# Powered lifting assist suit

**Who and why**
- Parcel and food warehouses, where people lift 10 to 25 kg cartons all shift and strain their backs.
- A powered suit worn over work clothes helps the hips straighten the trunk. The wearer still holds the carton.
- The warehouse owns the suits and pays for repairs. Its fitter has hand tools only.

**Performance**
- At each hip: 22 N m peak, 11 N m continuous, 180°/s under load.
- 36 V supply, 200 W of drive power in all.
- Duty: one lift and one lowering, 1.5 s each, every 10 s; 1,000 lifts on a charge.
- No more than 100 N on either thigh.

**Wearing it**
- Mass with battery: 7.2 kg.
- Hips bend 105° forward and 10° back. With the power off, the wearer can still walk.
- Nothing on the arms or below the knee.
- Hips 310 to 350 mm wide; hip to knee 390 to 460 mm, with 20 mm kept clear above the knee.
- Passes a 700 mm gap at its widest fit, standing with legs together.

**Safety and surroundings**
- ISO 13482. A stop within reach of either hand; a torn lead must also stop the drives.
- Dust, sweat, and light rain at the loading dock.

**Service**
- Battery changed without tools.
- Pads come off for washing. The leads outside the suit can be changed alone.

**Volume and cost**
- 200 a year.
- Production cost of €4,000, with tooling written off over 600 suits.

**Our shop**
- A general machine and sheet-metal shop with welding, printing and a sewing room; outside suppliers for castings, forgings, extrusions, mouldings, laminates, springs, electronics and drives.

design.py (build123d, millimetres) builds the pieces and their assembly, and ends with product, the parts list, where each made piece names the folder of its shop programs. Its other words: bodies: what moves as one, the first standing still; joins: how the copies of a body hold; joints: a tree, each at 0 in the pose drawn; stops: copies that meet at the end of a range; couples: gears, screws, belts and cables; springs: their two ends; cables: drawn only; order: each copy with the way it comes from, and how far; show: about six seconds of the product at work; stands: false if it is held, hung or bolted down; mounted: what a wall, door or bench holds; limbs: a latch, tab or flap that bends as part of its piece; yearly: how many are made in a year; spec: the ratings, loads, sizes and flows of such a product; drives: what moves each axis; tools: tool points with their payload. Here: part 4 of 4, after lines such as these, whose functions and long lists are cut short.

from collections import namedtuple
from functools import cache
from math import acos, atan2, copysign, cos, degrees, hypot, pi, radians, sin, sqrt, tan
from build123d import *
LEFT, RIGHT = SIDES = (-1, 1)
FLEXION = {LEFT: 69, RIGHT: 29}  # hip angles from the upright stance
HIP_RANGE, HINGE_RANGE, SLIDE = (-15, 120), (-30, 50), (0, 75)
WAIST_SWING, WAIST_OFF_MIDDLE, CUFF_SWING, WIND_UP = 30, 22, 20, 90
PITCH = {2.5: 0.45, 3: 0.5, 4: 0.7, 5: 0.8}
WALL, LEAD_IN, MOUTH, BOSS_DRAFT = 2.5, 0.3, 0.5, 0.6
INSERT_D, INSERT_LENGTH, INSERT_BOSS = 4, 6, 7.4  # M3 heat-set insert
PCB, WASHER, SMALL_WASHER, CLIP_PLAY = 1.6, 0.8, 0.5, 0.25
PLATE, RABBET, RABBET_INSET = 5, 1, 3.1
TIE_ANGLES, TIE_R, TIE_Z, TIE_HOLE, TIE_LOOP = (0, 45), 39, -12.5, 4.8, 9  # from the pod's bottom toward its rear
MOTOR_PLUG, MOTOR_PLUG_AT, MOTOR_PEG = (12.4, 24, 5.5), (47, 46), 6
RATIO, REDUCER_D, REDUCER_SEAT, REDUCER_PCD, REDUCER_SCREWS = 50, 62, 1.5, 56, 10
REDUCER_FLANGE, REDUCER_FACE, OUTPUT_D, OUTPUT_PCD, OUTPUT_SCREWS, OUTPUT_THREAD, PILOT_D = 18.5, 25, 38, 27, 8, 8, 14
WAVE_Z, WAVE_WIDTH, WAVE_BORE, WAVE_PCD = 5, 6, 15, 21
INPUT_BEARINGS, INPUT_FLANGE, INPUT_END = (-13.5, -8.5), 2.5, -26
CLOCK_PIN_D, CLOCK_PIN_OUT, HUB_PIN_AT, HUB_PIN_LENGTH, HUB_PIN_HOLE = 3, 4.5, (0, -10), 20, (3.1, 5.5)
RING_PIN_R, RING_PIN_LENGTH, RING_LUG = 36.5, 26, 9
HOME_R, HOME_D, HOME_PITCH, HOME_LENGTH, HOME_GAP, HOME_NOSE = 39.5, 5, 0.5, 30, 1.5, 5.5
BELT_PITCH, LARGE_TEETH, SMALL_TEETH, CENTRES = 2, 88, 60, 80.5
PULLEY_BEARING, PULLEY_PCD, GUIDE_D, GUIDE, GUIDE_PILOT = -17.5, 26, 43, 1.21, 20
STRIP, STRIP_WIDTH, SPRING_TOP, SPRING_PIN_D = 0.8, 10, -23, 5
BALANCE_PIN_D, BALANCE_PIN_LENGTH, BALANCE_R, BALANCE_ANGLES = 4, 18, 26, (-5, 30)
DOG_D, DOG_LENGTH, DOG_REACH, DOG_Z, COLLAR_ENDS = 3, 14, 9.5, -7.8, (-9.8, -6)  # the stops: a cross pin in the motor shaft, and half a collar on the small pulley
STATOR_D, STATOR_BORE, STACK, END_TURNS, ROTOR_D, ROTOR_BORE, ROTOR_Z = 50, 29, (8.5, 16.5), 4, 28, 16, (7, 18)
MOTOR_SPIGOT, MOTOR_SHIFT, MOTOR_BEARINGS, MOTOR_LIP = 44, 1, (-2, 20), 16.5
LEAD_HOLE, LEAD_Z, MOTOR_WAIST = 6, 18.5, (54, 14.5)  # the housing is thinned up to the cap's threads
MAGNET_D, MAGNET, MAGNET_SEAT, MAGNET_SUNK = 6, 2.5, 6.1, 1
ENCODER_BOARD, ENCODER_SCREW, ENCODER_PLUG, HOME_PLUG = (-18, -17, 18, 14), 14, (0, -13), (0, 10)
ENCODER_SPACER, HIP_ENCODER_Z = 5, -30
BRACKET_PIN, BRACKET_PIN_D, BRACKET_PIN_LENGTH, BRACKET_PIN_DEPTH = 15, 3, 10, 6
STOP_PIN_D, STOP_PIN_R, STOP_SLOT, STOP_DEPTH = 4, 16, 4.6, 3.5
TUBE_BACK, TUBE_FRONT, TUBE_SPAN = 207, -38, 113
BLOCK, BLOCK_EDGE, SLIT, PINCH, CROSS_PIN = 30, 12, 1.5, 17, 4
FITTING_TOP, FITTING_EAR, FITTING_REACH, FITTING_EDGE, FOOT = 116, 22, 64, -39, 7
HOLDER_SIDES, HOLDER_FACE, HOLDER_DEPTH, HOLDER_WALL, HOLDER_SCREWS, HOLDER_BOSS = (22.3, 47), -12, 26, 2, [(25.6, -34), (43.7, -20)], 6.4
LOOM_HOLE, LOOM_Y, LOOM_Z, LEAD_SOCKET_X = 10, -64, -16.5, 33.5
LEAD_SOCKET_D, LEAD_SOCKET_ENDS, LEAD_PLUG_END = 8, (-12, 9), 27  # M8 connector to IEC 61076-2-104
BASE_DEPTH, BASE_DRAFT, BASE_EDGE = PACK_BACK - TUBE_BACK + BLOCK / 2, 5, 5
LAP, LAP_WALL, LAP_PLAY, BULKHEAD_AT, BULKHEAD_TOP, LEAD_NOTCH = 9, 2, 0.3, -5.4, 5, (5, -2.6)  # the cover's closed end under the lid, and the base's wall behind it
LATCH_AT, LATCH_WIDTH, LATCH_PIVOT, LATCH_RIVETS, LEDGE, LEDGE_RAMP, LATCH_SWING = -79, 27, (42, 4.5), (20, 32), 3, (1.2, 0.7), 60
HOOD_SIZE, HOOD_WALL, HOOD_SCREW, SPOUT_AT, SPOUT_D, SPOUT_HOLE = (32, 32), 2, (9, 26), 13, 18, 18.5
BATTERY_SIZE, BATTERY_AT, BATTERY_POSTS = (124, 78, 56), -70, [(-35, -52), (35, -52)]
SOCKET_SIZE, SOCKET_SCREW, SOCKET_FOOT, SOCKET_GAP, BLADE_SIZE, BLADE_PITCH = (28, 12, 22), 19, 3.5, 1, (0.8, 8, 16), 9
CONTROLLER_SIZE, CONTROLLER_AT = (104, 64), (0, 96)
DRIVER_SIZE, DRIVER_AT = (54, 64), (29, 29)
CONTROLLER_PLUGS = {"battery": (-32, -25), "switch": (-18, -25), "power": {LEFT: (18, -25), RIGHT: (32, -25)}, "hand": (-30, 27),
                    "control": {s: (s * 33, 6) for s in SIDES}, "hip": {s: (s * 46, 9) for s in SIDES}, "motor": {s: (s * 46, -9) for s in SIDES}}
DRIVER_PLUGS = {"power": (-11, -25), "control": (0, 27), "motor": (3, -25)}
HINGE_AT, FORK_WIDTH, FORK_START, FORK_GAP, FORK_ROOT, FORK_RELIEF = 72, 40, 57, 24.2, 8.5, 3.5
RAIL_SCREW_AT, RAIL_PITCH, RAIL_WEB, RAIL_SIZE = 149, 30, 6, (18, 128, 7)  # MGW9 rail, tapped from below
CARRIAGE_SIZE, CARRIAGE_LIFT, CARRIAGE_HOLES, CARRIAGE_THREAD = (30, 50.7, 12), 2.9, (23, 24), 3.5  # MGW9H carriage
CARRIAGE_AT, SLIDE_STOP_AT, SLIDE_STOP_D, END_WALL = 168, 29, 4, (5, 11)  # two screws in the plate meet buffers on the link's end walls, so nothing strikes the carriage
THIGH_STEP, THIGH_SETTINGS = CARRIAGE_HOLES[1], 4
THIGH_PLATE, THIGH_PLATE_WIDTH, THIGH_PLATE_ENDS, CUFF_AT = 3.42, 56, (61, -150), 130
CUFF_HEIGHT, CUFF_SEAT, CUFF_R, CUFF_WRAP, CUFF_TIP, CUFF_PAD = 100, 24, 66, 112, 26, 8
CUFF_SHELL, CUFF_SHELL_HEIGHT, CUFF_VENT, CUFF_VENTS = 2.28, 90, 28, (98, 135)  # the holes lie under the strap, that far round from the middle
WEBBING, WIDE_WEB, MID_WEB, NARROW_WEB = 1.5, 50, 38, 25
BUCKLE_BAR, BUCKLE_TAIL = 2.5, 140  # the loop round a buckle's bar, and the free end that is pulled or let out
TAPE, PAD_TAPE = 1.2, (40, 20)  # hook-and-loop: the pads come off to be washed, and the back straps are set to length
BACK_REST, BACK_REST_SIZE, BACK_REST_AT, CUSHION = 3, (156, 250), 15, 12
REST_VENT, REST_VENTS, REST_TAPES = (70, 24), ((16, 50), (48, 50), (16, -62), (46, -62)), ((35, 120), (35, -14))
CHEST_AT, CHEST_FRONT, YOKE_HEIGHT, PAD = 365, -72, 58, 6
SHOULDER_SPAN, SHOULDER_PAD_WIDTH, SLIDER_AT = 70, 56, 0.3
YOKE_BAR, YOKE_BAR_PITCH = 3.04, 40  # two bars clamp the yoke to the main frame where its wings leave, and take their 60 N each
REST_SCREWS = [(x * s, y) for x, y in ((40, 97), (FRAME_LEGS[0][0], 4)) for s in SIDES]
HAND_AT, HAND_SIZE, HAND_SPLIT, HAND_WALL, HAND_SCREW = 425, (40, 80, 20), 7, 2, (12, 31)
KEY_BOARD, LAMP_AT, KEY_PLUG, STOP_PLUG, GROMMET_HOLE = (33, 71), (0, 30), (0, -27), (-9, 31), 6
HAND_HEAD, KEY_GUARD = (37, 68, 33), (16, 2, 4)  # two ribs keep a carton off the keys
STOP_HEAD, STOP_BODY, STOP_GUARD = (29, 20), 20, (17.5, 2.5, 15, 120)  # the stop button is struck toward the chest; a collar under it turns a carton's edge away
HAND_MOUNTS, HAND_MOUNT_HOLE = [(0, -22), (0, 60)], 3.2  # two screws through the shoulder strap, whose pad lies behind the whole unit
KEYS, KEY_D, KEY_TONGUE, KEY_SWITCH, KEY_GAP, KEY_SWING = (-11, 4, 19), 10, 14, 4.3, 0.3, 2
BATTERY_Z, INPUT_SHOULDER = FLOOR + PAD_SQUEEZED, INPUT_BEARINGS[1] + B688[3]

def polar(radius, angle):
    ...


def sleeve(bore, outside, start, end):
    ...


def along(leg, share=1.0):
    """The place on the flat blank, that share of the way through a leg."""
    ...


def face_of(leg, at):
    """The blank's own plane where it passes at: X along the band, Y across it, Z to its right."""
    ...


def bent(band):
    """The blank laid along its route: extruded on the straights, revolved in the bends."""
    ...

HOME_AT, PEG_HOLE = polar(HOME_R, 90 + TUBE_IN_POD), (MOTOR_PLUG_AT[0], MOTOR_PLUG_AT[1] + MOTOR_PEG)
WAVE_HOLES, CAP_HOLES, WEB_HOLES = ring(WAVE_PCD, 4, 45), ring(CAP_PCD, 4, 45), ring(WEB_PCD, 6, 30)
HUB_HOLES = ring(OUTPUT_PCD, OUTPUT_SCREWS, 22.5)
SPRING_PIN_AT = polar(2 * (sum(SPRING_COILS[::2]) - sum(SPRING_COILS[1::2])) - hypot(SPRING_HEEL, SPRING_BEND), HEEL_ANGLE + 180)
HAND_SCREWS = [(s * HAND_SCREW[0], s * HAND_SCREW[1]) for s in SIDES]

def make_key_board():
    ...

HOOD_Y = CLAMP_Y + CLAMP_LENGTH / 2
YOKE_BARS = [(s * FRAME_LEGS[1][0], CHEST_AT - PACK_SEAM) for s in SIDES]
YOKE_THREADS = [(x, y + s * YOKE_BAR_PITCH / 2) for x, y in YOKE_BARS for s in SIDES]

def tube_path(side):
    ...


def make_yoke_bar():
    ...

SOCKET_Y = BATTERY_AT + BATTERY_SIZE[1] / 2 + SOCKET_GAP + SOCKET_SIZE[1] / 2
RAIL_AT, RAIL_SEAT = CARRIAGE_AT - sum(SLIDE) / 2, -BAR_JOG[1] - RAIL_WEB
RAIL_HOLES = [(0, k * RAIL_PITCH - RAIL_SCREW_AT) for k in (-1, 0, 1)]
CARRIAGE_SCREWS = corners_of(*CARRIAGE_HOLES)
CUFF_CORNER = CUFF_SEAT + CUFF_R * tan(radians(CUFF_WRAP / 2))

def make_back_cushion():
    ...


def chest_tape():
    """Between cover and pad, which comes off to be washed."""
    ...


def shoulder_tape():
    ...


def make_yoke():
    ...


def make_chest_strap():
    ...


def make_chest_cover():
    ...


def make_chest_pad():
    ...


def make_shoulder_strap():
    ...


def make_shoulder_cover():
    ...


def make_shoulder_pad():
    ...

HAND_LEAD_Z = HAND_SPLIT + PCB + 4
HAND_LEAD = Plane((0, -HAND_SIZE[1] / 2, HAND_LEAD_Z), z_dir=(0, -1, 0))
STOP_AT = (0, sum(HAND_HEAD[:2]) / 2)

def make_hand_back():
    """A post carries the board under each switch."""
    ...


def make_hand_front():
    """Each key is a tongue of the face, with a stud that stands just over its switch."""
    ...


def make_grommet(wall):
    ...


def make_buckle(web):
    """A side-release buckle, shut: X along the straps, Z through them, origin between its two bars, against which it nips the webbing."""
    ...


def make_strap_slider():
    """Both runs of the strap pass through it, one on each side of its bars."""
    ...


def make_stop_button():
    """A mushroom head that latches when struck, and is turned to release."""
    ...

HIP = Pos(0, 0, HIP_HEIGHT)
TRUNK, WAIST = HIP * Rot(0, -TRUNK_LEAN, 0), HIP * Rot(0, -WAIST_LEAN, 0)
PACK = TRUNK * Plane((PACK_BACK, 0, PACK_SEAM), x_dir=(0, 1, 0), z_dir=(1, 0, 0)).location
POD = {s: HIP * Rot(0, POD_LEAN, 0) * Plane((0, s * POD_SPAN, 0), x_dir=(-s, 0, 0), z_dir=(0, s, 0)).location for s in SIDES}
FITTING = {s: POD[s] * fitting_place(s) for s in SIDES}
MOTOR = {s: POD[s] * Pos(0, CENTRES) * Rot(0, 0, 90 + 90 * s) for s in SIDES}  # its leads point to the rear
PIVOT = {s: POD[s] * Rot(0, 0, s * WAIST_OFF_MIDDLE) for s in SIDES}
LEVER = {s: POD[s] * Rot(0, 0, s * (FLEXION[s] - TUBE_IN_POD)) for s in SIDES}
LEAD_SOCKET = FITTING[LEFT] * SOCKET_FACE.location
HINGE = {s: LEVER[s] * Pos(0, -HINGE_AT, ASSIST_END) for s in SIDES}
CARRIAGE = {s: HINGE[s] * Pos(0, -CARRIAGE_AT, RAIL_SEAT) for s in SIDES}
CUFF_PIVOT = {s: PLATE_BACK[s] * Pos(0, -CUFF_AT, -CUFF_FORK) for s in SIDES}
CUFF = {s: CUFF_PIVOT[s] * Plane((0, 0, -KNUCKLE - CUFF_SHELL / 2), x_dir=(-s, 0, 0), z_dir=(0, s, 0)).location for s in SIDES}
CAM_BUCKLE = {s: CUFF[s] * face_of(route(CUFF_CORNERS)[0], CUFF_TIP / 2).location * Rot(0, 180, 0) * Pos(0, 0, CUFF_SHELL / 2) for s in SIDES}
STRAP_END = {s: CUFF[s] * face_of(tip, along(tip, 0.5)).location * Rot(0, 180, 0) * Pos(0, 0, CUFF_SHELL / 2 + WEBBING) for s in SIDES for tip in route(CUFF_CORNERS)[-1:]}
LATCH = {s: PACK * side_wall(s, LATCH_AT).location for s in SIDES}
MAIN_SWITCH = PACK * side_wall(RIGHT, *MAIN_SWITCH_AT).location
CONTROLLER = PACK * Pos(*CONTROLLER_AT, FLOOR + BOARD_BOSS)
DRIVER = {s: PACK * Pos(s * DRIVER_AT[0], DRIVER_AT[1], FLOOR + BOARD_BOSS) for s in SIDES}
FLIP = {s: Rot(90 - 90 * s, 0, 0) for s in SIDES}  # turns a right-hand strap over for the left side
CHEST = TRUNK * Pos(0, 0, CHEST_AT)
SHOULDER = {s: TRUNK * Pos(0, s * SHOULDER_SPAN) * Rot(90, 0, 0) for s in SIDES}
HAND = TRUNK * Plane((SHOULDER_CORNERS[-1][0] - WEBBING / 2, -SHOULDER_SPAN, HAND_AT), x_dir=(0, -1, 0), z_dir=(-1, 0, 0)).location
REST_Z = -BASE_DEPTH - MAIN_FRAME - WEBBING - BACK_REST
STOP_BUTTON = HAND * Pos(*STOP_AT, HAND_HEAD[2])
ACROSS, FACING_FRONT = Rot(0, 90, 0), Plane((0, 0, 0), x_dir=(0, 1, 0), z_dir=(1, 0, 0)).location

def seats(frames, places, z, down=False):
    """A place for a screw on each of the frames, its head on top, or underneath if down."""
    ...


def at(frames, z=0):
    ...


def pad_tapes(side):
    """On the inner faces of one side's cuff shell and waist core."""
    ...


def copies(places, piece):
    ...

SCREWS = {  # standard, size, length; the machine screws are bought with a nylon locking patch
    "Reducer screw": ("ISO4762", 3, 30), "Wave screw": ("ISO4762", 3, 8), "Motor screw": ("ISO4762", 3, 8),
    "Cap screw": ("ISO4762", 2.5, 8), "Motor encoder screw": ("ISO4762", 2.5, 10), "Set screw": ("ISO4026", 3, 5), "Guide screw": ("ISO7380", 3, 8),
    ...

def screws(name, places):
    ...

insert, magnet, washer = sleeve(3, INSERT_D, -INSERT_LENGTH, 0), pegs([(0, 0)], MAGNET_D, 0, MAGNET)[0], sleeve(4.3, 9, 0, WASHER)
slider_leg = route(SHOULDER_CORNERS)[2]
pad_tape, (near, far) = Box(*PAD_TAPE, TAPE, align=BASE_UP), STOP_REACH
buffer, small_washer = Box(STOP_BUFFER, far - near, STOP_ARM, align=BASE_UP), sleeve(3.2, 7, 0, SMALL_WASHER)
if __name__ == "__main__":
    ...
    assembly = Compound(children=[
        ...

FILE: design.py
        *copies(seats(PACK, REST_SCREWS[:2], REST_Z + BACK_REST), sleeve(4.3, 9, 0, WEBBING)),  # Rest spacer
        *copies(seats(PACK, REST_SCREWS, REST_Z, down=True), washer),  # Rest washer
        *screws("Rest screw", seats(PACK, REST_SCREWS, REST_Z - WASHER, down=True)),  # Rest screw
        PACK * Pos(0, 0, REST_Z - CUSHION) * make_back_cushion(),  # Back cushion-1
        *copies(seats(PACK, [(s * x, y) for x, y in REST_TAPES for s in SIDES], REST_Z, down=True), pad_tape),  # Cushion tape
        CHEST * make_yoke(),  # Yoke-1
        *copies(seats(PACK, YOKE_BARS, REST_Z + BACK_REST - YOKE_BAR), make_yoke_bar()),  # Yoke bar
        *screws("Yoke screw", seats(PACK, YOKE_THREADS, REST_Z + BACK_REST - YOKE_BAR, down=True)),  # Yoke screw
        *copies([CHEST * FLIP[s] for s in SIDES], make_chest_strap()),  # Chest strap
        *copies([CHEST * FLIP[s] for s in SIDES], make_chest_cover()),  # Chest cover
        *copies([CHEST * FLIP[s] for s in SIDES], bent(chest_tape())),  # Chest tape
        *copies([CHEST * FLIP[s] for s in SIDES], make_chest_pad()),  # Chest pad
        CHEST * Pos(CHEST_FRONT - WEBBING - BUCKLE_BAR, 0) * FACING_FRONT * make_buckle(NARROW_WEB),  # Chest buckle-1
        *copies(at(SHOULDER), make_shoulder_strap()),  # Shoulder strap
        *copies(at(SHOULDER), make_shoulder_cover()),  # Shoulder cover
        *copies(at(SHOULDER), bent(shoulder_tape())),  # Shoulder tape
        *copies(at(SHOULDER), make_shoulder_pad()),  # Shoulder pad
        *copies([SHOULDER[s] * face_of(slider_leg, along(slider_leg, SLIDER_AT)).location for s in SIDES], make_strap_slider()),  # Strap slider
        HAND * make_hand_back(),  # Hand back-1
        HAND * make_hand_front(),  # Hand front-1
        HAND * Pos(0, 0, HAND_SPLIT) * make_key_board(),  # Key board-1
        *copies(seats(HAND, HAND_MOUNTS, -2 * WEBBING, down=True), small_washer),  # Mount washer
        *screws("Mount screw", seats(HAND, HAND_MOUNTS, -2 * WEBBING - SMALL_WASHER, down=True)),  # Mount screw
        *screws("Hand screw", seats(HAND, HAND_SCREWS, 2, down=True)),  # Hand screw
        HAND * HAND_LEAD.location * make_grommet(HAND_WALL),  # Hand grommet-1
        STOP_BUTTON * make_stop_button(),  # Stop button-1
        STOP_BUTTON * sleeve(16, 21, -HAND_WALL - 4, -HAND_WALL),  # Stop button nut-1
    ])


# ================================================================ the product
def point(frame, *place):
    return [round(v, 3) for v in (frame * Pos(*place)).position]


def way(frame, *direction):
    return [round(v, 6) for v in (frame * Pos(*direction)).position - frame.position]


def each(name, count, first=1):
    return [f"{name}-{k}" for k in range(first, first + count)]


class Side:
    """The names of one side's copies: of("Hub screw", 8), or one("Hip link")."""

    def __init__(self, side):
        self.sign, self.word, self.number = side, "left" if side == LEFT else "right", 1 if side == LEFT else 2

    def of(self, name, count):
        return each(name, count, (self.number - 1) * count + 1)

    def one(self, name):
        return f"{self.word.title()} {name}-1" if name.islower() else f"{name}-{self.number}"

    def ones(self, *names):
        return [self.one(name) for name in names]

    def pin(self, k):
        """Pin and clip of the lever's hinge (0), or of the cuff's pivot (1)."""
        return [self.of(name, 2)[k] for name in ("Hinge pin", "Hinge clip")]

    def bushes(self, k):
        return self.of("Hinge bush", 4)[2 * k:2 * k + 2]

    def tapes(self, k):
        """Under the cuff's pad (0), or under the waist pad (1)."""
        return self.of("Pad tape", 8)[4 * k:4 * k + 4]


BOTH = [Side(s) for s in SIDES]
RED, BLACK_PLASTIC, BLACK_CLOTH, BLACK_ANODISED, ALUMINIUM = "#c4150c paint", "black plastic", "#1c1c1e fabric", "#17171a anodised aluminium", "aluminium 6061-T6"
MADE = {  # name: material, finish
    "Main frame": (ALUMINIUM, BLACK_ANODISED), "Tube clamp": (ALUMINIUM, BLACK_ANODISED),
    **{f"{n.word.title()} {name}": look for n in BOTH for name, look in {
        "tube": ("aluminium 6063-T6", "#b8222c paint"), "fitting": (ALUMINIUM, "#9c1418 anodised aluminium"), "middle case": ("PA12", RED),
        "inner case": ("PA6-GF30", BLACK_PLASTIC), "waist core": ("ABS", BLACK_PLASTIC), "waist cover": ("fabric", "#262628 fabric"),
        "waist pad": ("foam", BLACK_CLOTH), "sub-frame": (ALUMINIUM, "aluminium")}.items()},
    **dict.fromkeys(["Outer case", "Pack cover", "Battery lid"], ("PC-ABS", RED)), "Pack base": ("PC-ABS V0", BLACK_PLASTIC), "Window": ("acrylic", "#241414 plastic"),
    **dict.fromkeys(["Large pulley", "Small pulley", "Spring flange", "Motor housing", "Motor cap", "Waist pivot", "Stop ring", "Stop arm"], (ALUMINIUM, "aluminium")),
    **dict.fromkeys(["Cuff fork", "Cuff knuckle", "Yoke bar"], (ALUMINIUM, BLACK_ANODISED)),
    **dict.fromkeys(["Input shaft", "Motor shaft", "Spring pin"], ("stainless steel 303", "stainless steel")), "Hinge pin": ("stainless steel 420", "stainless steel"),
    **dict.fromkeys(["Assist shaft", "Hip link", "Thigh link"], ("aluminium 7075-T6", BLACK_ANODISED)), "Thigh plate": (ALUMINIUM, "#242428 anodised aluminium"),
    "Belt guide": ("aluminium 5052-H32", "aluminium"), "Spiral spring": ("spring steel", "blackened steel"),
    **dict.fromkeys(["Cable hood", "Socket holder", "Hand back", "Hand front"], ("PA12", BLACK_PLASTIC)), "Encoder bracket": ("acetal (POM)", BLACK_PLASTIC),
    **dict.fromkeys(["Encoder board", "Controller board", "Driver board", "Key board"], ("FR4", "green plastic")),
    "Cuff shell": ("aluminium 5052-H32", BLACK_ANODISED), "Back rest": ("ABS", BLACK_PLASTIC),
    **dict.fromkeys(["Cuff pad", "Back cushion", "Chest pad", "Shoulder pad"], ("foam", BLACK_CLOTH)),  # mesh-faced foam
    **dict.fromkeys(["Chest cover", "Shoulder cover"], ("fabric", BLACK_CLOTH)),
    **dict.fromkeys(["Cuff strap", "Upper back strap", "Lower back strap", "Belt loop", "Front belt", "Yoke", "Chest strap", "Shoulder strap"], ("fabric", "#121214 fabric"))}


def unit(bought, material, finish, grams, **more):
    return {"bought": bought, "material": material, "finish": finish, "grams": grams, **more}


def nuts(places, size, start, end):
    return [{"male": False, "d": size, "pitch": PITCH[size], "from": [x, y, start], "to": [x, y, end]} for x, y in places]


def fine_thread(male, d, pitch, start, end):
    return [{"male": male, "d": d, "pitch": pitch, "from": [0, 0, start], "to": [0, 0, end]}]


REDUCER, MOTOR_KIT = "strain wave reducer CSD-17-50-2UH with crossed-roller bearing, 50:1", "frameless brushless motor 50 x 08, 36 V 100 W, 0.08 N m/A, 5.5 A peak"
GUIDE_KIT, HOOK_AND_LOOP = f"miniature ball guide MGW9H, rail {RAIL_SIZE[1]}", "low-profile hook-and-loop tape {} wide, both halves"
LATCH_KIT, SWITCH_KIT = "over-centre draw latch 27 x 50, sprung link with 1 mm of take-up", "latching main switch 16 mm, 48 V DC 10 A"
STOP_KIT, SOCKET_KIT = "emergency stop switch 16 mm, mushroom head 29, two positive-opening gold contacts, 30 V DC 1 A", "M8 panel socket, 8 poles, keyed, rear-mounted, with wires"
BOUGHT = {
    **{name: {"bought": f"TAPPING {d}x{length}" if standard == "TAPPING" else f"{standard} M{d}x{length}"} for name, (standard, d, length) in SCREWS.items()},
    **{name: {"bought": "{} M{}x{}".format(*SCREWS[name]), "finish": "zinc steel"} for name in ("Hub screw", "Rail screw", "Pinch screw", "Clamp screw")},
    **{f"{use} bearing {part}": {"bought": f"BEARING {size}"} for use, size in (("Input", 688), ("Pulley", 688), ("Motor", 6800)) for part in ("inner", "outer")},
    "Fitting pin": {"bought": f"ISO2338 {CROSS_PIN}x{BLOCK}"}, "Stop pin": {"bought": f"ISO2338 {STOP_PIN_D}x8"}, "Balance pin": {"bought": f"ISO2338 {BALANCE_PIN_D}x{BALANCE_PIN_LENGTH}"},
    "Hub pin": {"bought": f"ISO2338 {CLOCK_PIN_D}x{HUB_PIN_LENGTH}"}, "Ring pin": {"bought": f"ISO2338 {CLOCK_PIN_D}x{RING_PIN_LENGTH}"},
    "Dog pin": {"bought": f"ISO2338 {DOG_D}x{DOG_LENGTH}"}, "Bracket pin": {"bought": f"ISO2338 {BRACKET_PIN_D}x{BRACKET_PIN_LENGTH}"},
    **dict.fromkeys(["Foot pin", "Clamp pin"], {"bought": f"ISO2338 {CROSS_PIN}x{PLATE + FOOT}"}),
    **dict.fromkeys(["Case insert", "Cover insert"], {"bought": f"INSERT M3x{INSERT_LENGTH}"}),
    **dict.fromkeys(["Hip magnet", "Motor magnet"], {"bought": f"MAGNET {MAGNET_D}x{MAGNET}"}),  # magnetised across
    "Home magnet": {"bought": f"MAGNET {MAGNET_D}x{MAGNET}"}, "Home switch nut": {"bought": f"ISO4035 M{HOME_D}x{HOME_PITCH}"},
    "Home switch": unit("Hall switch in an M5 barrel, 30 long, 3.3 V, open collector, with lead and plug", "stainless steel 304", "stainless steel", 4,
                        threads=fine_thread(True, HOME_D, HOME_PITCH, 0, HOME_LENGTH)),
    **dict.fromkeys(["Hip buffer", "Slide buffer"], unit("polyurethane buffer pad 15 x 5 x 3, 95 Shore A", "TPU", "black rubber", 0.3)),
    **dict.fromkeys(["Pad tape", "Cushion tape"], unit("self-adhesive " + HOOK_AND_LOOP.format(PAD_TAPE[1]), "fabric", BLACK_CLOTH, 0.5)),
    "Upper strap tape": unit(HOOK_AND_LOOP.format(MID_WEB), "fabric", BLACK_CLOTH, 4), "Lower strap tape": unit(HOOK_AND_LOOP.format(MID_WEB), "fabric", BLACK_CLOTH, 2),
    "Chest tape": unit(HOOK_AND_LOOP.format(MID_WEB), "fabric", BLACK_CLOTH, 4), "Shoulder tape": unit(HOOK_AND_LOOP.format(MID_WEB), "fabric", BLACK_CLOTH, 9),
    **dict.fromkeys(["Shaft clip", "Hinge clip"], {"bought": "DIN6799 6"}), "Pivot clip": {"bought": "DIN6799 10"}, "Eye clip": {"bought": "DIN6799 3.2"},
    **dict.fromkeys(["Rest washer", "Base washer"], {"bought": "ISO7089 M4"}),
    **dict.fromkeys(["Strap washer", "Mount washer"], {"bought": "ISO7089 M3"}),
    **dict.fromkeys(["Buckle rivet", "Strap rivet"], {"bought": f"RIVET 3x{CUFF_SHELL + 2:g}", "finish": "blackened steel"}),
    "Latch rivet": {"bought": "RIVET 3x4"},
    "Reducer case": unit(REDUCER, "steel", "steel", 270),
    "Reducer output": unit(REDUCER, "steel", "steel", 135, threads=nuts(HUB_HOLES, 5, REDUCER_FACE, REDUCER_FACE - OUTPUT_THREAD)),
    "Wave generator": unit(REDUCER, "steel", "steel", 55, threads=nuts(WAVE_HOLES, 3, WAVE_Z, WAVE_Z + WAVE_WIDTH)),
    "Stator": unit(MOTOR_KIT, "steel", "copper", 85), "Rotor": unit(MOTOR_KIT, "steel", "steel", 32),
    "Belt": unit("toothed belt 2GT-310, 6 wide, glass cord", "rubber", "black rubber", 3),
    "Lip seal": unit("shaft lip seal 35 x 42 x 4, ribbed rubber case", "rubber NBR", "black rubber", 2),
    "Cable tie": unit("push-mount cable tie 3.6 wide, for a 4.8 hole in a 5 mm panel", "PA6", BLACK_PLASTIC, 0.6),
    "Motor plug": unit("keyed 3-pole in-line plug and socket, 15 A, with a push-in peg", "PA6", "yellow plastic", 4),
    "Battery pad": unit("self-adhesive foam pad 60 x 40 x 4, 10 kPa when squeezed by a third", "foam", BLACK_CLOTH, 1),
    "Hand grommet": unit("strain-relief grommet for 3 mm cable, hole 6", "rubber", "black rubber", 0.3),
    "Lead socket": unit(SOCKET_KIT, "brass", "chrome", 5, threads=fine_thread(True, LEAD_SOCKET_D, 1, 0, LEAD_SOCKET_ENDS[1])),
    "Lead socket nut": unit(SOCKET_KIT, "brass", "chrome", 0.6, threads=fine_thread(False, LEAD_SOCKET_D, 1, 0, 2)),
    "Lead plug": unit("M8 plug, 8 poles, moulded on the hand unit's lead", "PA6", BLACK_PLASTIC, 5, threads=fine_thread(False, LEAD_SOCKET_D, 1, 3, LEAD_SOCKET_ENDS[1])),
    "Pulley spacer": unit("spacer 8.1 x 10.4 x 2", "steel", "steel", 0.5), "Spring spacer": unit("spacer 8.1 x 10.4 x 5.5", "steel", "steel", 1.4),
    "Snap ring": unit("plain snap ring (circlip) SB16 for a 16 bore", "spring steel", "blackened steel", 0.5, flexible=True),
    "Encoder spacer": unit("spacer 2.7 x 5 x 5", "brass", "brass", 0.6), "Rest spacer": unit("spacer 4.3 x 9 x 1.5", "aluminium", "aluminium", 0.2),
    "Hinge bush": unit("flanged fibre-filled polymer bush 8 x 10 x 10, 80 MPa, pre-tensioned to run without play, 0.3 N m of drag", "PA6-GF30", "dark grey plastic", 0.5),
    "Pivot bush": unit("flanged polymer bush 12 x 14 x 8", "acetal (POM)", "dark grey plastic", 0.7),
    "Rail": unit(GUIDE_KIT, "steel", "steel", 116, threads=nuts([(x, y + RAIL_AT) for x, y in RAIL_HOLES], 4, 0, -RAIL_SIZE[2])),
    "Carriage": unit(GUIDE_KIT, "steel", "blackened steel", 57, threads=nuts(CARRIAGE_SCREWS, 3, -CARRIAGE_SIZE[2], CARRIAGE_THREAD - CARRIAGE_SIZE[2])),
    "Cuff buckle": unit("cam buckle for 38 mm webbing", "acetal (POM)", BLACK_PLASTIC, 8),
    "Waist buckle": unit("side-release buckle for 50 mm webbing", "acetal (POM)", BLACK_PLASTIC, 28),
    "Chest buckle": unit("side-release buckle for 25 mm webbing", "acetal (POM)", BLACK_PLASTIC, 14),
    "Strap slider": unit("double strap slider for 25 mm webbing", "acetal (POM)", "dark grey plastic", 5),
    "Latch base": unit(LATCH_KIT, "stainless steel 304", "stainless steel", 9), "Latch lever": unit(LATCH_KIT, "stainless steel 304", "stainless steel", 13),
    "Battery": unit("lithium-ion pack 10S1P 36 V 3 Ah 108 Wh, 15 A out, 3 A in, charged to 41 V, in a hard case with protection board and thermistor", "ABS", BLACK_PLASTIC, 680),
    "Battery socket": unit("keyed blade socket for the 36 V pack, 20 A", "PBT-GF30 V0", BLACK_PLASTIC, 14),
    "Main switch": unit(SWITCH_KIT, "PC", BLACK_PLASTIC, 14, threads=fine_thread(True, 16, 1, 0, -10)),
    "Main switch nut": unit(SWITCH_KIT, "PA6", BLACK_PLASTIC, 1, threads=fine_thread(False, 16, 1, -WALL, -WALL - 4)),
    "Stop button": unit(STOP_KIT, "PC", "#d01010 plastic", 15, threads=fine_thread(True, 16, 1, 0, -10)),
    "Stop button nut": unit(STOP_KIT, "PA6", BLACK_PLASTIC, 1, threads=fine_thread(False, 16, 1, -HAND_WALL, -HAND_WALL - 4))}


def side_bodies(n):
    return {
        f"{n.word} hip link": n.ones("Hip link", "Assist shaft", "Reducer output", "Stop arm", "Hub pin", "Home magnet") + n.of("Hip buffer", 2) + n.of("Hub screw", OUTPUT_SCREWS) + n.pin(0),
        f"{n.word} thigh link": n.ones("Thigh link", "Rail") + n.bushes(0) + n.of("Rail screw", 3) + n.of("Slide buffer", 2),
        f"{n.word} thigh plate": n.ones("Thigh plate", "Carriage", "Cuff fork") + n.of("Carriage screw", 4) + n.of("Fork screw", 4) + n.of("Slide stop", 2) + n.pin(1),
        f"{n.word} cuff": n.ones("Cuff shell", "Cuff pad", "Cuff strap", "Cuff buckle", "Cuff knuckle") + n.bushes(1) + n.of("Cuff screw", 4) + n.of("Buckle rivet", 2)
        + n.of("Strap washer", 2) + n.of("Strap rivet", 2) + n.tapes(0),
        f"{n.word} input": n.ones("Input shaft", "Wave generator", "Large pulley", "Pulley spacer", "Set screw", "Hip magnet") + n.of("Wave screw", 4) + n.of("Input bearing inner", 2),
        f"{n.word} pulley": n.ones("Small pulley", "Pulley bearing outer", "Belt guide", "Spring flange", "Spring pin", "Eye clip") + n.of("Guide screw", 3) + n.of("Flange screw", 3)
        + n.of("Balance pin", 2),
        f"{n.word} rotor": n.ones("Motor shaft", "Rotor", "Dog pin", "Motor magnet", "Pulley bearing inner", "Spring spacer", "Spiral spring", "Shaft clip") + n.of("Motor bearing inner", 2),
        f"{n.word} latch": n.ones("Latch lever")}


def joint(name, kind, on, moves, place, axis, **more):
    return {"name": name, "type": kind, "on": on, "moves": moves, "at": place, "axis": axis, **more}


def side_joints(n):
    s, w, across = n.sign, n.word, [0, 1, 0]
    return [
        joint(f"{w} hip", "hinge", "frame", f"{w} hip link", point(POD[s], 0, 0, REDUCER_FACE), across, range=[end - FLEXION[s] for end in HIP_RANGE]),
        joint(f"{w} hinge", "hinge", f"{w} hip link", f"{w} thigh link", point(HINGE[s], 0, 0, 0), way(HINGE[s], -1, 0, 0), range=HINGE_RANGE, holds_by=[n.bushes(0)[0], n.pin(0)[0]]),
        joint(f"{w} slide", "slide", f"{w} thigh link", f"{w} thigh plate", point(CARRIAGE[s], 0, 0, 0), way(HINGE[s], 0, 1, 0), range=SLIDE, holds_by="load"),
        joint(f"{w} cuff", "hinge", f"{w} thigh plate", f"{w} cuff", point(CUFF_PIVOT[s], 0, 0, 0), way(CUFF_PIVOT[s], -1, 0, 0), range=[-CUFF_SWING, CUFF_SWING],
              holds_by=[n.bushes(1)[0], n.pin(1)[0]]),
        joint(f"{w} input", "hinge", "frame", f"{w} input", point(POD[s], 0, 0, INPUT_BEARINGS[1]), across),
        joint(f"{w} rotor", "hinge", "frame", f"{w} rotor", point(MOTOR[s], 0, 0, MOTOR_BEARINGS[0]), across),
        joint(f"{w} wind-up", "hinge", f"{w} rotor", f"{w} pulley", point(MOTOR[s], 0, 0, PULLEY_BEARING), across, range=[-WIND_UP, WIND_UP]),
        joint(f"{w} latch", "hinge", "lid", f"{w} latch", point(LATCH[s], 0, *LATCH_PIVOT), way(LATCH[s], -1, 0, 0), range=[0, LATCH_SWING],
              holds_by=n.ones("Latch lever", "Latch base"))]


def side_stops(n):
    twice = lambda name: 2 * n.ones(name)
    stops = [("hip", [end - FLEXION[n.sign] for end in HIP_RANGE], n.of("Hip buffer", 2), twice("Stop ring")), ("hinge", HINGE_RANGE, twice("Thigh link"), twice("Hip link")),
             ("slide", SLIDE, n.of("Slide stop", 2), n.of("Slide buffer", 2)), ("cuff", (-CUFF_SWING, CUFF_SWING), twice("Cuff knuckle"), twice("Cuff fork")),
             ("wind-up", (-WIND_UP, WIND_UP), twice("Small pulley"), twice("Dog pin"))]
    return [{"joint": f"{n.word} {name}", "at": end, "between": pair} for name, *columns in stops for end, *pair in zip(*columns)]


def side_couples(n):
    w = n.word
    return [{"follows": f"{w} input", "drive": f"{w} hip", "ratio": -RATIO, "between": n.ones("Wave generator", "Reducer output"), "unit": True},
            {"follows": f"{w} rotor", "drive": f"{w} input", "between": n.ones("Small pulley", "Large pulley"), "belt": n.one("Belt")}]


def side_joins(n):
    pair = lambda a, b, how: [*n.ones(a, b), how]
    fits = [("Input bearing inner", "Input shaft"), ("Input bearing outer", "sub-frame"), ("Motor bearing inner", "Motor shaft"), ("Stop pin", "Waist pivot"),
            ("Foot pin", "fitting"), ("Clamp pin", "Tube clamp"), ("Bracket pin", "sub-frame"), ("Balance pin", "Spring flange")]
    pads = [("Cuff shell", "Cuff pad"), ("waist core", "waist pad")]
    return [
        *([copy, n.one(seat), "press"] for name, seat in fits for copy in n.of(name, 2)),
        *([copy, n.one(seat), "press"] for k, seat in enumerate(("Thigh link", "Cuff knuckle")) for copy in n.bushes(k)),
        *([n.pin(k)[0], n.one(fork), "press"] for k, fork in enumerate(("Hip link", "Cuff fork"))),
        *([copy, n.one(seat), "glue"] for name, seat in (("Hip buffer", "Stop arm"), ("Slide buffer", "Thigh link")) for copy in n.of(name, 2)),
        *([tape, n.one(name), "glue"] for k, names in enumerate(pads) for tape in n.tapes(k) for name in names),  # one half on the shell, the other on its pad
        *([n.one(f"{height} strap tape"), other, "sew"] for height in ("Upper", "Lower") for other in (n.one("waist cover"), f"{height} back strap-1")),
        *([copy, seat, "press"] for copy, seat in zip(n.of("Motor bearing outer", 2), n.ones("Motor housing", "Motor cap"))),
        *([copy, n.one("Outer case"), "press"] for copy in n.of("Case insert", 4)),  # melted in
        *([copy, n.one("sub-frame"), "snap"] for copy in n.of("Cable tie", 2) + n.ones("Motor plug", "Snap ring")),
        *(pair(a, b, "press") for a, b in (("Pulley bearing inner", "Motor shaft"), ("Pulley bearing outer", "Small pulley"), ("Spring pin", "Spring flange"),
                                           ("Lip seal", "Outer case"), ("Pivot bush", "inner case"), ("Fitting pin", "fitting"),
                                           ("Hub pin", "Assist shaft"), ("Hub pin", "Stop arm"), ("Ring pin", "Stop ring"), ("Dog pin", "Motor shaft"))),
        *(pair(a, b, "glue") for a, b in (("Stator", "Motor housing"), ("Rotor", "Motor shaft"), ("Motor magnet", "Motor shaft"), ("Hip magnet", "Input shaft"),
                                          ("Home magnet", "Stop arm"), ("waist cover", "waist core"), ("Cuff strap", "Cuff shell"),
                                          ("Chest pad", "Chest tape"), ("Shoulder pad", "Shoulder tape"))),
        *(pair(a, b, "clamp") for a, b in (("Tube clamp", "tube"), ("fitting", "tube"), ("Strap slider", "Shoulder strap"))),
        *(pair(a, b, "sew") for a, b in (("Front belt", "waist cover"), ("Chest cover", "Chest strap"), ("Chest tape", "Chest cover"), ("Shoulder tape", "Shoulder cover"),
                                         ("Shoulder strap", "Chest strap"), ("Shoulder cover", "Shoulder strap"))),
        *([n.one(a), b, "sew"] for a, b in (("Belt loop", "Upper back strap-1"), ("Chest strap", "Yoke-1")))]


# ---------------------------------------------------------------- order of assembly
def put(names, source=None, travel=60, **more):
    return {"put": [names] if isinstance(names, str) else names, **({"from": source, "travel": travel} if source else {}), **more}


def group(name, steps, source, travel=80):
    """Built aside, then put in as one."""
    return [{"group": name, "steps": steps}, put(f"@{name}", source, travel)]


def bearing(n, use, k=0, count=1):
    return [n.of(f"{use} bearing {part}", count)[k] for part in ("inner", "outer")]


def stuck(n, k):
    """The tapes for a pad, each square on to its face."""
    return [put(tape, way(place, 0, 0, 1), 10) for tape, place in zip(n.tapes(k), pad_tapes(n.sign)[4 * k:])]


def pod_steps(n):
    s, w, one = n.sign, n.word, n.one
    out, back = [0, s, 0], [0, -s, 0]
    # The input shaft is pressed home by its bare end, before the reducer is lowered over it; the pulley's bearing is pressed on while the motor shaft's far end is still bare
    wave = [put(one("Input shaft")), put(one("Wave generator"), out), put(n.of("Wave screw", 4), back)]
    motor = [put(one("Motor housing")), put(bearing(n, "Motor", 0, 2), out), put(one("Stator"), out),
             *group(f"{w} rotor", [put(one("Motor shaft")), put(one("Rotor"), out)], out),
             *group(f"{w} motor cap", [put(one("Motor cap")), put(bearing(n, "Motor", 1, 2), back)], out), put(n.of("Cap screw", 4), out),
             put(one("Dog pin"), way(MOTOR[s], 0, 1, 0), 20)]
    pulley = [put(one("Small pulley")), put(bearing(n, "Pulley"), back), put(one("Belt guide"), out), put(n.of("Guide screw", 3), out)]
    encoder = [put(one("Encoder bracket")), put(one("Encoder board"), out), put(n.of("Hip encoder screw", 2), out)]
    socket = [put("Socket holder-1"), put("Lead socket-1", path=[way(LEAD_SOCKET, 0, 0, -12), way(FITTING[s], 0, 0, 25)]), put("Lead socket nut-1", way(LEAD_SOCKET, 0, 0, 1), 20)]
    holder = [*group("socket holder", socket, way(FITTING[s], 1, 0, 0), 15), put(each("Holder screw", 2), back)] if s == LEFT else []
    return [put(one("sub-frame")), put(n.of("Bracket pin", 2), back), put(bearing(n, "Input", 0, 2), out), put(bearing(n, "Input", 1, 2), out), put(one("Snap ring"), out), put(n.of("Cable tie", 2), back),
            put(one("Home switch"), out), put(one("Home switch nut"), out), *group(f"{w} input", wave, out), put(one("Hip magnet"), back),
            put(n.ones("Reducer case", "Reducer output"), out), *group(f"{w} stop ring", [put(one("Stop ring")), put(one("Ring pin"), back)], out),
            put(n.of("Reducer screw", REDUCER_SCREWS), out),
            *group(f"{w} motor", motor, out), put(n.of("Motor screw", 4), out), put(one("Motor plug"), out),
            put(one("Pulley spacer"), back), put(one("Large pulley"), back), put(one("Set screw"), way(POD[s], 1, 0, 0), 12),
            *group(f"{w} small pulley", pulley, back), put(one("Belt"), back),
            put(one("Motor magnet"), out), put(n.of("Encoder spacer", 2), out), put(f"Encoder board-{n.number + 2}", out), put(n.of("Motor encoder screw", 2), out),
            *group(f"{w} flange", [put(one("Spring flange")), put([one("Spring pin"), *n.of("Balance pin", 2)], back)], back), put(n.of("Flange screw", 3), back),
            put(one("Spring spacer"), back), put(one("Spiral spring"), back), put(n.ones("Shaft clip", "Eye clip"), back, 10),
            *group(f"{w} hip encoder", encoder, back), put(n.of("Bracket screw", 2), back),
            *group(f"{w} fitting", [put(one("fitting")), put(n.of("Foot pin", 2), out), *holder], back), put(n.of("Foot screw", 3), out)]


def frame_steps(n):
    s, w, one = n.sign, n.word, n.one
    out, back, rear, front, down = [0, s, 0], [0, -s, 0], way(PACK, 0, 0, 1), way(PACK, 0, 0, -1), way(PACK, 0, -1, 0)
    shaft = [put(one("Stop arm")), *(put(buffer, way(LEVER[s], -s * k, 0, 0), 10) for buffer, k in zip(n.of("Hip buffer", 2), SIDES)), put(one("Home magnet"), back),
             put(one("Assist shaft"), out), put(one("Hub pin"), out)]
    inner = [put(one("inner case")), put(one("Pivot bush"), back),
             *group(f"{w} pivot", [put(one("Waist pivot")), put(n.of("Stop pin", 2), out)], back), put(one("Pivot clip"), way(PIVOT[s], -1, 0, 0), 20)]
    return [*group(f"{w} clamp", [put(one("Tube clamp")), put(n.of("Clamp pin", 2), front)], rear), put(one("tube"), down, 90), put(one("Index screw"), front), put(n.of("Clamp screw", 3), rear),
            *group(f"{w} pod", pod_steps(n), down), put(one("Fitting pin"), out), put(n.of("Pinch screw", 2), out), *group(f"{w} assist shaft", shaft, out, 30),
            *group(f"{w} outer case", [put(one("Outer case")), put(n.of("Case insert", 4) + [one("Lip seal")], back)], out),
            put(one("middle case"), back, 45), *group(f"{w} inner case", inner, back, 45), put(n.of("Case screw", 4), back)]


def lever_steps(n):
    s, w, one = n.sign, n.word, n.one
    out, back, fore = [0, s, 0], [0, -s, 0], way(HINGE[s], s, 0, 0)
    buckle, down = way(CAM_BUCKLE[s], 0, 0, 1), way(HINGE[s], 0, -1, 0)
    bushed = lambda name, k: [put(one(name)), *(put(bush, way(HINGE[s], -end, 0, 0)) for bush, end in zip(n.bushes(k), SIDES))]
    pinned = lambda k: [put(n.pin(k)[0], fore), put(n.pin(k)[1], down, 15)]
    link = [*bushed("Thigh link", 0), put(n.of("Slide buffer", 2), back), put(n.ones("Rail", "Carriage"), back), put(n.of("Rail screw", 3), out)]
    plate = [put(one("Thigh plate")), put(one("Cuff fork"), back), put(n.of("Fork screw", 4), out)]
    cuff = [*bushed("Cuff knuckle", 1), put(one("Cuff shell"), back), put(n.of("Cuff screw", 4), back), put(one("Cuff strap"), in_place="threaded"),
            *(put(n.of(name, 2), way(STRAP_END[s], 0, 0, 1)) for name in ("Strap washer", "Strap rivet")),
            put(one("Cuff buckle"), buckle), put(n.of("Buckle rivet", 2), buckle), *stuck(n, 0), put(one("Cuff pad"), down, 120)]
    lever = [put(one("Hip link")), *group(f"{w} thigh link", link, down, 40), *pinned(0),
             *group(f"{w} thigh plate", plate, back), put(n.of("Carriage screw", 4) + n.of("Slide stop", 2), back), *group(f"{w} cuff", cuff, back, 30), *pinned(1)]
    return [*group(f"{w} lever", lever, out, 30), put(n.of("Hub screw", OUTPUT_SCREWS), out)]


def pack_steps():
    rear, front = way(PACK, 0, 0, 1), way(PACK, 0, 0, -1)
    cover = [put("Pack cover-1"), put(each("Cover insert", 4), front), put("Main switch-1", way(MAIN_SWITCH, 0, 0, 1)), put("Main switch nut-1", way(MAIN_SWITCH, 0, 0, -1), 35)]
    latches = [step for n in BOTH for step in (put(n.ones("Latch base", "Latch lever"), [0, n.sign, 0]), put(n.of("Latch rivet", 2), way(LATCH[n.sign], 0, 0, 1)))]
    return [put("Pack base-1", rear), put([*each("Base washer", 4), "Battery pad-1"], rear), put(each("Base screw", 4), rear),
            *(put(n.one("Cable hood"), [0, n.sign, 0], 40) for n in BOTH), put(each("Hood screw", 2), rear),
            put(["Controller board-1", *each("Driver board", 2), "Battery socket-1"], rear, 90), put(each("Board screw", 12) + each("Socket screw", 2), rear, 90),
            *group("cover", cover, rear), put(each("Cover screw", 4), front, 100), put("Battery-1", rear),
            *group("lid", [put("Battery lid-1"), put("Window-1", rear)], rear), *latches]

def harness_steps():
    front, up, out, back = way(PACK, 0, 0, -1), way(WAIST, 0, 0, 1), way(HAND, 0, 0, 1), way(HAND, 0, 0, -1)
    hand = [put("Hand back-1"), put("Key board-1", out), put("Hand grommet-1", out, 15),
            *group("keypad", [put("Hand front-1"), put("Stop button-1", out), put("Stop button nut-1", back)], out), put(each("Hand screw", 2), back)]
    threaded = lambda names: put(names, in_place="threaded")
    return [put("Yoke-1", front), put(each("Yoke bar", 2), front), put(each("Yoke screw", 4), front), threaded(each("Shoulder strap", 2)), put(each("Rest spacer", 2), front),
            put("Back rest-1", front, 40), put(each("Rest washer", 4), front), put(each("Rest screw", 4), front), put(each("Cushion tape", 4), front), put("Back cushion-1", front, 40),
            *(put(n.one("Strap slider"), along=n.one("Shoulder strap")) for n in BOTH),
            *group("chest belt", [put("Chest buckle-1"), threaded(each("Chest strap", 2))], way(TRUNK, 0, 0, -1), 40),
            *(put(each(name, 2), way(TRUNK, 0, 0, -1), travel) for name, travel in (("Shoulder cover", 30), ("Shoulder tape", 30), ("Shoulder pad", 30), ("Chest cover", 60), ("Chest tape", 60), ("Chest pad", 60))),
            *group("hand unit", hand, out), put(each("Mount washer", 2), back, 20), put(each("Mount screw", 2), back, 20),
            put("Lead plug-1", path=[way(LEAD_SOCKET, 0, 0, 15), way(FITTING[LEFT], 0, 0, -45)]),
            *(step for n in BOTH for step in (*group(f"{n.word} waist panel", [put(n.one("waist core")), put(n.one("waist cover"), [0, n.sign, 0]), *stuck(n, 1),
                                                                                    put(n.ones("Upper strap tape", "Lower strap tape"), [0, n.sign, 0])], [0, -n.sign, 0], 30),
                                              put(n.of("Pivot screw", 4), [0, -n.sign, 0]), put(n.one("waist pad"), [0, -n.sign, 0], 30))),
            threaded(["Upper back strap-1", "Lower back strap-1"]), put(each("Belt loop", 2), up),
            *group("front belt", [put("Waist buckle-1"), threaded(each("Front belt", 2))], way(WAIST, -1, 0, 0), 40)]


# ---------------------------------------------------------------- cables
def lead(d, finish, places):
    """A cable on the frame, running smoothly through its places; a place of six numbers gives its way there too."""
    points = [Vector(*p[:3]) for p in places]
    ways = [((b - p).normalized() + (p - a).normalized()).normalized() for a, p, b in zip(points, points[1:], points[2:])]
    ways = [(points[1] - points[0]).normalized(), *ways, (points[-1] - points[-2]).normalized()]
    return {"d": d, "finish": finish, "through": [["frame", p[:3], p[3:] or list(w)] for p, w in zip(places, ways)]}


def laid(frame, corners, radius):
    """Along straights between the corners, with bends of that radius."""
    with BuildLine() as path:
        FilletPolyline(corners, radius=radius)
    edges = path.wire().order_edges()
    stations = [(edge, share) for edge in edges for share in (0, 0.5)] + [(edges[-1], 1)]
    return [point(frame, *edge @ share) + way(frame, *edge % share) for edge, share in stations]


def in_pack(places, mirror_by=1):
    return [point(PACK, mirror_by * x, y, z) for x, y, z in places]


def in_pod(side, places):
    return [point(POD[side], -side * x, y, z) for x, y, z in places]


def plug(board_place, place, height, rise=8):
    """Straight up out of a socket on a board."""
    return [point(board_place, *place, PCB + height), point(board_place, *place, PCB + height + rise)]


def down_the_tube(side, across, beside, ends=(-68, -90)):
    """From inside the backpack through spout, hood and tube to the fitting; the bundle makes a quarter turn, to pass beside the fitting's cross pin."""
    y, z, x = HOOD_Y + SPOUT_AT + 0.7 * across, BLOCK / 2 - BASE_DEPTH + 0.8 * beside, TUBE_SPAN + across
    places = in_pack([(84, y, z), (x - 16, y, z), (x - 4.7, y - 4.7, z), (x, y - 16, z)], side)
    path = tube_path(side)
    for k in range(1, 19):
        tangent, twist = path.tangent_at(k / 18), radians(90 * min(max((k - 3) / 12, 0), 1))
        outward = (Vector(0, side, 0) - tangent * (side * tangent.Y)).normalized()
        rearward = tangent.cross(outward) * side
        first, second = outward * cos(twist) + rearward * sin(twist), rearward * cos(twist) - outward * sin(twist)
        places.append(point(TRUNK, *(path.position_at(k / 18) + first * across + second * beside)))
    return places + [point(FITTING[side], -side * across, y, -BLOCK / 2 - beside) for y in ends]


def in_tie(angle, outward):
    return *polar(TIE_R + outward, angle - 90), TIE_Z


def side_cables(s):
    (x, y), (_, length, height) = MOTOR_PLUG_AT, MOTOR_PLUG
    plug_in, plug_out = ((x, y + end * length / 2, height / 2) for end in SIDES)
    plugs = CONTROLLER_PLUGS
    driver = lambda name: (s * DRIVER_AT[0] + DRIVER_PLUGS[name][0], DRIVER_AT[1] + DRIVER_PLUGS[name][1])
    feed, control = plugs["power"][s], plugs["control"][s]
    motor = [*plug(DRIVER[s], DRIVER_PLUGS["motor"], 10), *in_pack([(driver("motor")[0] + 2 * s, 10, 14), (s * 42, 28, 24), (s * 58, 62, 16), (s * 64, 84, 0), (s * 69, 100, -11)]),
             *down_the_tube(s, 5.2, -2),
             *in_pod(s, [(-30, -19, -18), (-16, -32.5, -15), *(in_tie(angle, -1.8) for angle in TIE_ANGLES), (35, -14, -11.5), (40, -2, -8), (42, 8, -2.5), (44, 18, 2.8),
                         (46.5, 27, 3), plug_in])]
    windings = in_pod(s, [plug_out, (x, 63, 3.6), (46.5, 70, 8.5), (44, 77, 15), (38, CENTRES, LEAD_Z - 0.3), (31, CENTRES, LEAD_Z), (STATOR_D / 2 - 1.4, CENTRES, LEAD_Z)])
    motor_encoder = [*plug(CONTROLLER, plugs["motor"][s], 6), *in_pack([(49, 88, 5), (59, 91, 9), (69, 95, 1), (74, 98, -10)], s), *down_the_tube(s, -4.6, -2.5),
                     *in_pod(s, [(-36, -23.5, -18), (-20, -36.5, -15), *(in_tie(angle, 2.6) for angle in TIE_ANGLES), (39.5, -16, -12.5), (45, -3, -9.5), (46.8, 5, -3.5),
                                 (47, 12, 3.5), (47.5, 22, 10), (49, 38, 17), (47, 56, 26), (42, 72, 29.3), (31, CENTRES - 0.5, 29.3), (17, CENTRES, 29.3)])]
    hip_encoder = [*plug(CONTROLLER, plugs["hip"][s], 6), *in_pack([(49, 103, 8), (59, 100, 14), (70, 99, 7), (75, 99.5, -6)], s), *down_the_tube(s, -4.6, 2.5),
                   *in_pod(s, [(-36, -23.5, -23), (-25, -33, -25.5), (-13, -37, -27.5), (-3.5, -33, -28), (0, -24, -28), (0, -17, -28)])]
    (near, up), level_with = HOME_AT, HIP_ENCODER_Z + 2  # the home switch's lead turns away from the belt at once
    home = laid(POD[s], [(-s * x, y, z) for x, y, z in ((near, up, REDUCER_FACE - HOME_GAP - HOME_LENGTH), (near, up, -10.5), (near - 6.5, up - 1, -15), (near - 6.5, up - 1, level_with),
                                                        (0, up, level_with), (0, ENCODER_BOARD[3], level_with))], 6.5)
    middle = lambda a, b, z: in_pack([((a[0] + b[0]) / 2, (a[1] + CONTROLLER_AT[1] + b[1]) / 2, z)])
    return [lead(5, "black rubber", motor), lead(3.2, "red plastic", windings), lead(3.2, "grey plastic", motor_encoder), lead(3.2, "grey plastic", hip_encoder), lead(2, "grey plastic", home),
            lead(4, "red plastic", [*plug(CONTROLLER, feed, 10), *middle(feed, driver("power"), 36 + 4 * s), *plug(DRIVER[s], DRIVER_PLUGS["power"], 10)[::-1]]),
            lead(3.2, "grey plastic", [*plug(CONTROLLER, control, 6), *middle(control, driver("control"), 16), *plug(DRIVER[s], DRIVER_PLUGS["control"], 6)[::-1]]),
            lead(6, BLACK_CLOTH, [point(TRUNK, x, s * y, z) for x, y, z in ((183, 84, 482), (170, 108, 462), (135, 148, 414), (100, 166, CHEST_AT + NARROW_WEB / 2))])]  # the jacket's side cord; it carries no current


def shared_cables():
    loom = [*plug(CONTROLLER, CONTROLLER_PLUGS["hand"], 6), *in_pack([(-33, 119, 8), (-44, 106, 20), (-60, 102, 20), (-72, 104, 8), (-76, 106, -5)]), *down_the_tube(LEFT, 4.6, 3.6, ()),
            *laid(FITTING[LEFT], [(4.6, -53, -18.6), (4.6, LOOM_Y, -18), (LEAD_SOCKET_X, LOOM_Y, LOOM_Z), (LEAD_SOCKET_X, HOLDER_FACE + LEAD_SOCKET_ENDS[0], LOOM_Z)], 10)]
    hand = [*(point(LEAD_SOCKET, 0, 0, LEAD_PLUG_END + z) for z in (0, 5)),
            *(point(TRUNK, *p) for p in ((-6.5, -206.7, 143.5), (-11, -199.5, 153.5), (-22, -190, 165), (-48, -181, 188), (-97, -152, 228), (-134, -104, 284), (-126, -78, 332))),
            *(point(HAND, 0, y, HAND_LEAD_Z) for y in (-58, -46, -37, KEY_PLUG[1] - 4))]
    stop = [laid(HAND, [*((STOP_PLUG[0] + 1.25 * k, STOP_PLUG[1] + y, 10.7) for y in (3, 7)), (2.5 * k, 45, 6), (2.5 * k, STOP_AT[1], 6), (2.5 * k, STOP_AT[1], HAND_HEAD[2] - STOP_BODY)], 4)
            for k in (-1.5, -0.5, 0.5, 1.5)]
    low = LEAD_NOTCH[1] + 2.4
    battery = [*in_pack([(0, SOCKET_Y + SOCKET_SIZE[1] / 2, low), (0, -LAP, low), (0, -2, low), (-1, 11, 5), (-5, 21, 21), (-12, 33, 40), (-24, 52, 42), (-31, 67, 24)]),
               *plug(CONTROLLER, CONTROLLER_PLUGS["battery"], 10)[::-1]]
    switch = [point(MAIN_SWITCH, 0, 0, -30), point(MAIN_SWITCH, 0, 0, -42), *in_pack([(10, 56, 46), (-14, 68, 26)]), *plug(CONTROLLER, CONTROLLER_PLUGS["switch"], 10)[::-1]]
    return [lead(3, "grey plastic", loom), lead(3, "black rubber", hand), *(lead(1, "red plastic", wire) for wire in stop), lead(4.5, "red plastic", battery), lead(4.5, "red plastic", switch)]


def both(items):
    return [item for n in BOTH for item in items(n)]


def hips(left, right):
    return {"left hip": left - FLEXION[LEFT], "right hip": right - FLEXION[RIGHT]}


def pair_of(name, value):
    return {f"{n.word} {name}": value for n in BOTH}


# Peak, lifting: 0.44 N m x 73.3 x 0.68 for the losses, at 5.5 A and 85 degrees of wind-up. Lowering, the losses add, so the same 22 N m come at 2.6 A and 39 degrees.
# The controller keeps both limits. Each driver measures its three phases, and latches its bridge off at about 2.9 A, or at about 6.3 A while the monitor sees that hip lifting: 25 N m either way, as set on the finished hip.
# The leg runs free to 350 degrees a second at 36 V, and to 290 on an empty battery, before the motor feeds back.
RATED_TORQUE, PEAK_TORQUE, HIP_SPEED = 11, 22, 180
CUFF_FORCE = round(1000 * PEAK_TORQUE / (HINGE_AT + CARRIAGE_AT - SLIDE[1] - THIGH_STEP + CUFF_AT))  # with the lever at its shortest
LATCHES_OPEN, LID_LIFT = pair_of("latch", LATCH_SWING), 100

product = {
    "name": "Powered lifting assist suit",
    "yearly": 200,
    "pieces": {**{name: {"folder": name.lower().replace(" ", "_").replace("-", "_"), "material": material, "finish": finish} for name, (material, finish) in MADE.items()}, **BOUGHT},
    "bodies": {
        "frame": ["Main frame-1"],
        "waist": ["Upper back strap-1", "Lower back strap-1", "Waist buckle-1", *each("Pivot screw", 8), *each("Stop pin", 4),
                  *both(lambda n: n.ones("Waist pivot", "Pivot clip", "waist core", "waist cover", "waist pad", "Belt loop", "Front belt", "Upper strap tape", "Lower strap tape") + n.tapes(1))],
        "lid": ["Battery lid-1", "Window-1", *each("Latch base", 2), *each("Latch rivet", 4)],
        "battery": ["Battery-1"],
        **{name: members for n in BOTH for name, members in side_bodies(n).items()}},
    "joins": [*both(side_joins), *([copy, "Pack cover-1", "press"] for copy in each("Cover insert", 4)),  # melted in
              ["Window-1", "Battery lid-1", "glue"], ["Battery pad-1", "Pack base-1", "glue"],
              *([tape, other, "glue"] for tape in each("Cushion tape", 4) for other in ("Back rest-1", "Back cushion-1"))],
    "joints": [
        joint("waist", "hinge", "frame", "waist", point(HIP, 0, 0, 0), [0, 1, 0], range=[-WAIST_SWING - WAIST_OFF_MIDDLE, WAIST_SWING - WAIST_OFF_MIDDLE], holds_by="load"),  # the wearer's pelvis
        joint("lid", "slide", "frame", "lid", point(PACK, 0, LATCH_AT, 0), way(PACK, 0, 0, 1), range=[0, LID_LIFT], comes_out=True, holds_by="hand", after=LATCHES_OPEN),
        joint("battery", "slide", "frame", "battery", point(PACK, 0, BATTERY_AT, BATTERY_Z), way(PACK, 0, 0, 1), range=[0, BATTERY_SIZE[2]], comes_out=True, holds_by="hand",
              after={**LATCHES_OPEN, "lid": LID_LIFT}),
        *both(side_joints)],
    "stops": [*({"joint": "waist", "at": s * WAIST_SWING - WAIST_OFF_MIDDLE, "between": ["Stop pin-1", "Left inner case-1"]} for s in SIDES),
              *both(side_stops)],
    "couples": both(side_couples),
    "limbs": [{"name": name, "of": "Hand front-1", "at": point(HAND, -KEY_TONGUE, y, HAND_SIZE[2] - HAND_WALL / 2), "axis": way(HAND, 0, 1, 0), "range": [0, KEY_SWING],
               "box": [[-KEY_TONGUE, y - KEY_D / 2 - 1, HAND_SPLIT + PCB], [KEY_D / 2 + 1, y + KEY_D / 2 + 1, HAND_SIZE[2] + 2]]}
              for name, y in zip(("less key", "more key", "start key"), KEYS)],
    "springs": [{"copy": n.one("Spiral spring"), "from": [f"{n.word} rotor", point(MOTOR[n.sign], 0, 0, SPRING_TOP - STRIP_WIDTH / 2)],
                 "to": [f"{n.word} pulley", point(MOTOR[n.sign], *SPRING_PIN_AT, SPRING_TOP - STRIP_WIDTH / 2)]} for n in BOTH],
    "drives": [{"joint": f"{n.word} hip", "by": n.ones("Stator", "Rotor"), "rated": RATED_TORQUE, "peak": PEAK_TORQUE, "speed": HIP_SPEED, "brake": False} for n in BOTH],
    "tools": [{"on": n.one("Cuff shell"), "at": point(CUFF[n.sign], 0, -CUFF_CORNER + CUFF_R / 2, 0), "payload_kg": 5} for n in BOTH],
    # Rails: 36 V, 8 A peak, from the battery's socket through a 10 A fuse, the main switch (a 4.5 mm pair, on the only XT30 plug) and the controller's cut-off transistor to both drivers;
    #   12 V, 0.05 A, from each driver's own step-down converter to its gate drivers; 3.3 V, 0.2 A, from the controller's, ahead of the cut-off, to the processor, its monitor and the sensors.
    #   A lowering returns 38 J, at 0.7 A; the battery is charged to 4.1 V a cell, which leaves it room for 35 kJ.
    # Each motor, 5.5 A peak: its driver board, by a 5 mm three-core cable through its tube to a plug in the pod. Each driver: a 4 mm supply pair and a control cable.
    #   A bridge is off, all six transistors open, unless the processor and both stop channels hold their lines high.
    # Each motor and hip encoder: the controller's SPI, by a shielded 3.2 mm cable through its tube. The tilt sensor is on the controller.
    # Each home switch: a 2 mm lead to its hip encoder's board, and that board's cable on to the controller. After switching on, neither hip assists until both have passed theirs.
    #   A bridge that trips, or a wind-up well past the spring's stops, as from a broken belt, makes the processor block both bridges.
    # Stop button, on the hand unit: two contacts, of which one carries the processor's pulses and the other the monitor's. Each loop's timer alone opens the cut-off transistor and
    #   blocks both bridges, 5 ms after its last pulse: when the button is struck, the lead torn or crushed, or a program stops. The encoders go on counting.
    # Hand unit: a 3 mm lead of eight cores, none of them a supply, to the socket on the left fitting, and a loom from there through the tube. No brakes or fans.
    "cables": [*(cable for s in SIDES for cable in side_cables(s)), *shared_cables()],
    "order": [put("Main frame-1"), *both(frame_steps), *pack_steps(), *harness_steps(), *both(lever_steps)],
    "show": [{"move": {**hips(85, 85), **pair_of("slide", 35), **pair_of("hinge", 12), **pair_of("cuff", -4)}, "seconds": 1.2},
             {"move": {**hips(0, 0), **pair_of("slide", 0), **pair_of("hinge", 3), **pair_of("cuff", 0), "waist": -2 * WAIST_OFF_MIDDLE + 20}, "seconds": 1.6},
             {"move": hips(35, -12), "seconds": 0.8}, {"move": hips(-12, 35), "seconds": 0.9},
             {"move": {**hips(FLEXION[LEFT], FLEXION[RIGHT]), **pair_of("hinge", 0), "waist": 0}, "seconds": 1.5}],
    "stands": False,
    "mounted": ["Back cushion-1"],  # worn: the wearer's waist and shoulders carry it
    "spec": {"grams": 7200,
             "volts": 36, "watts": 200,
             "loads": [*({"on": n.one("Cuff shell"), "newtons": CUFF_FORCE, "way": way(HINGE[n.sign], n.sign, 0, 0)} for n in BOTH),
                       *({"joint": f"{n.word} hip", "newton_metres": PEAK_TORQUE} for n in BOTH)]},
}
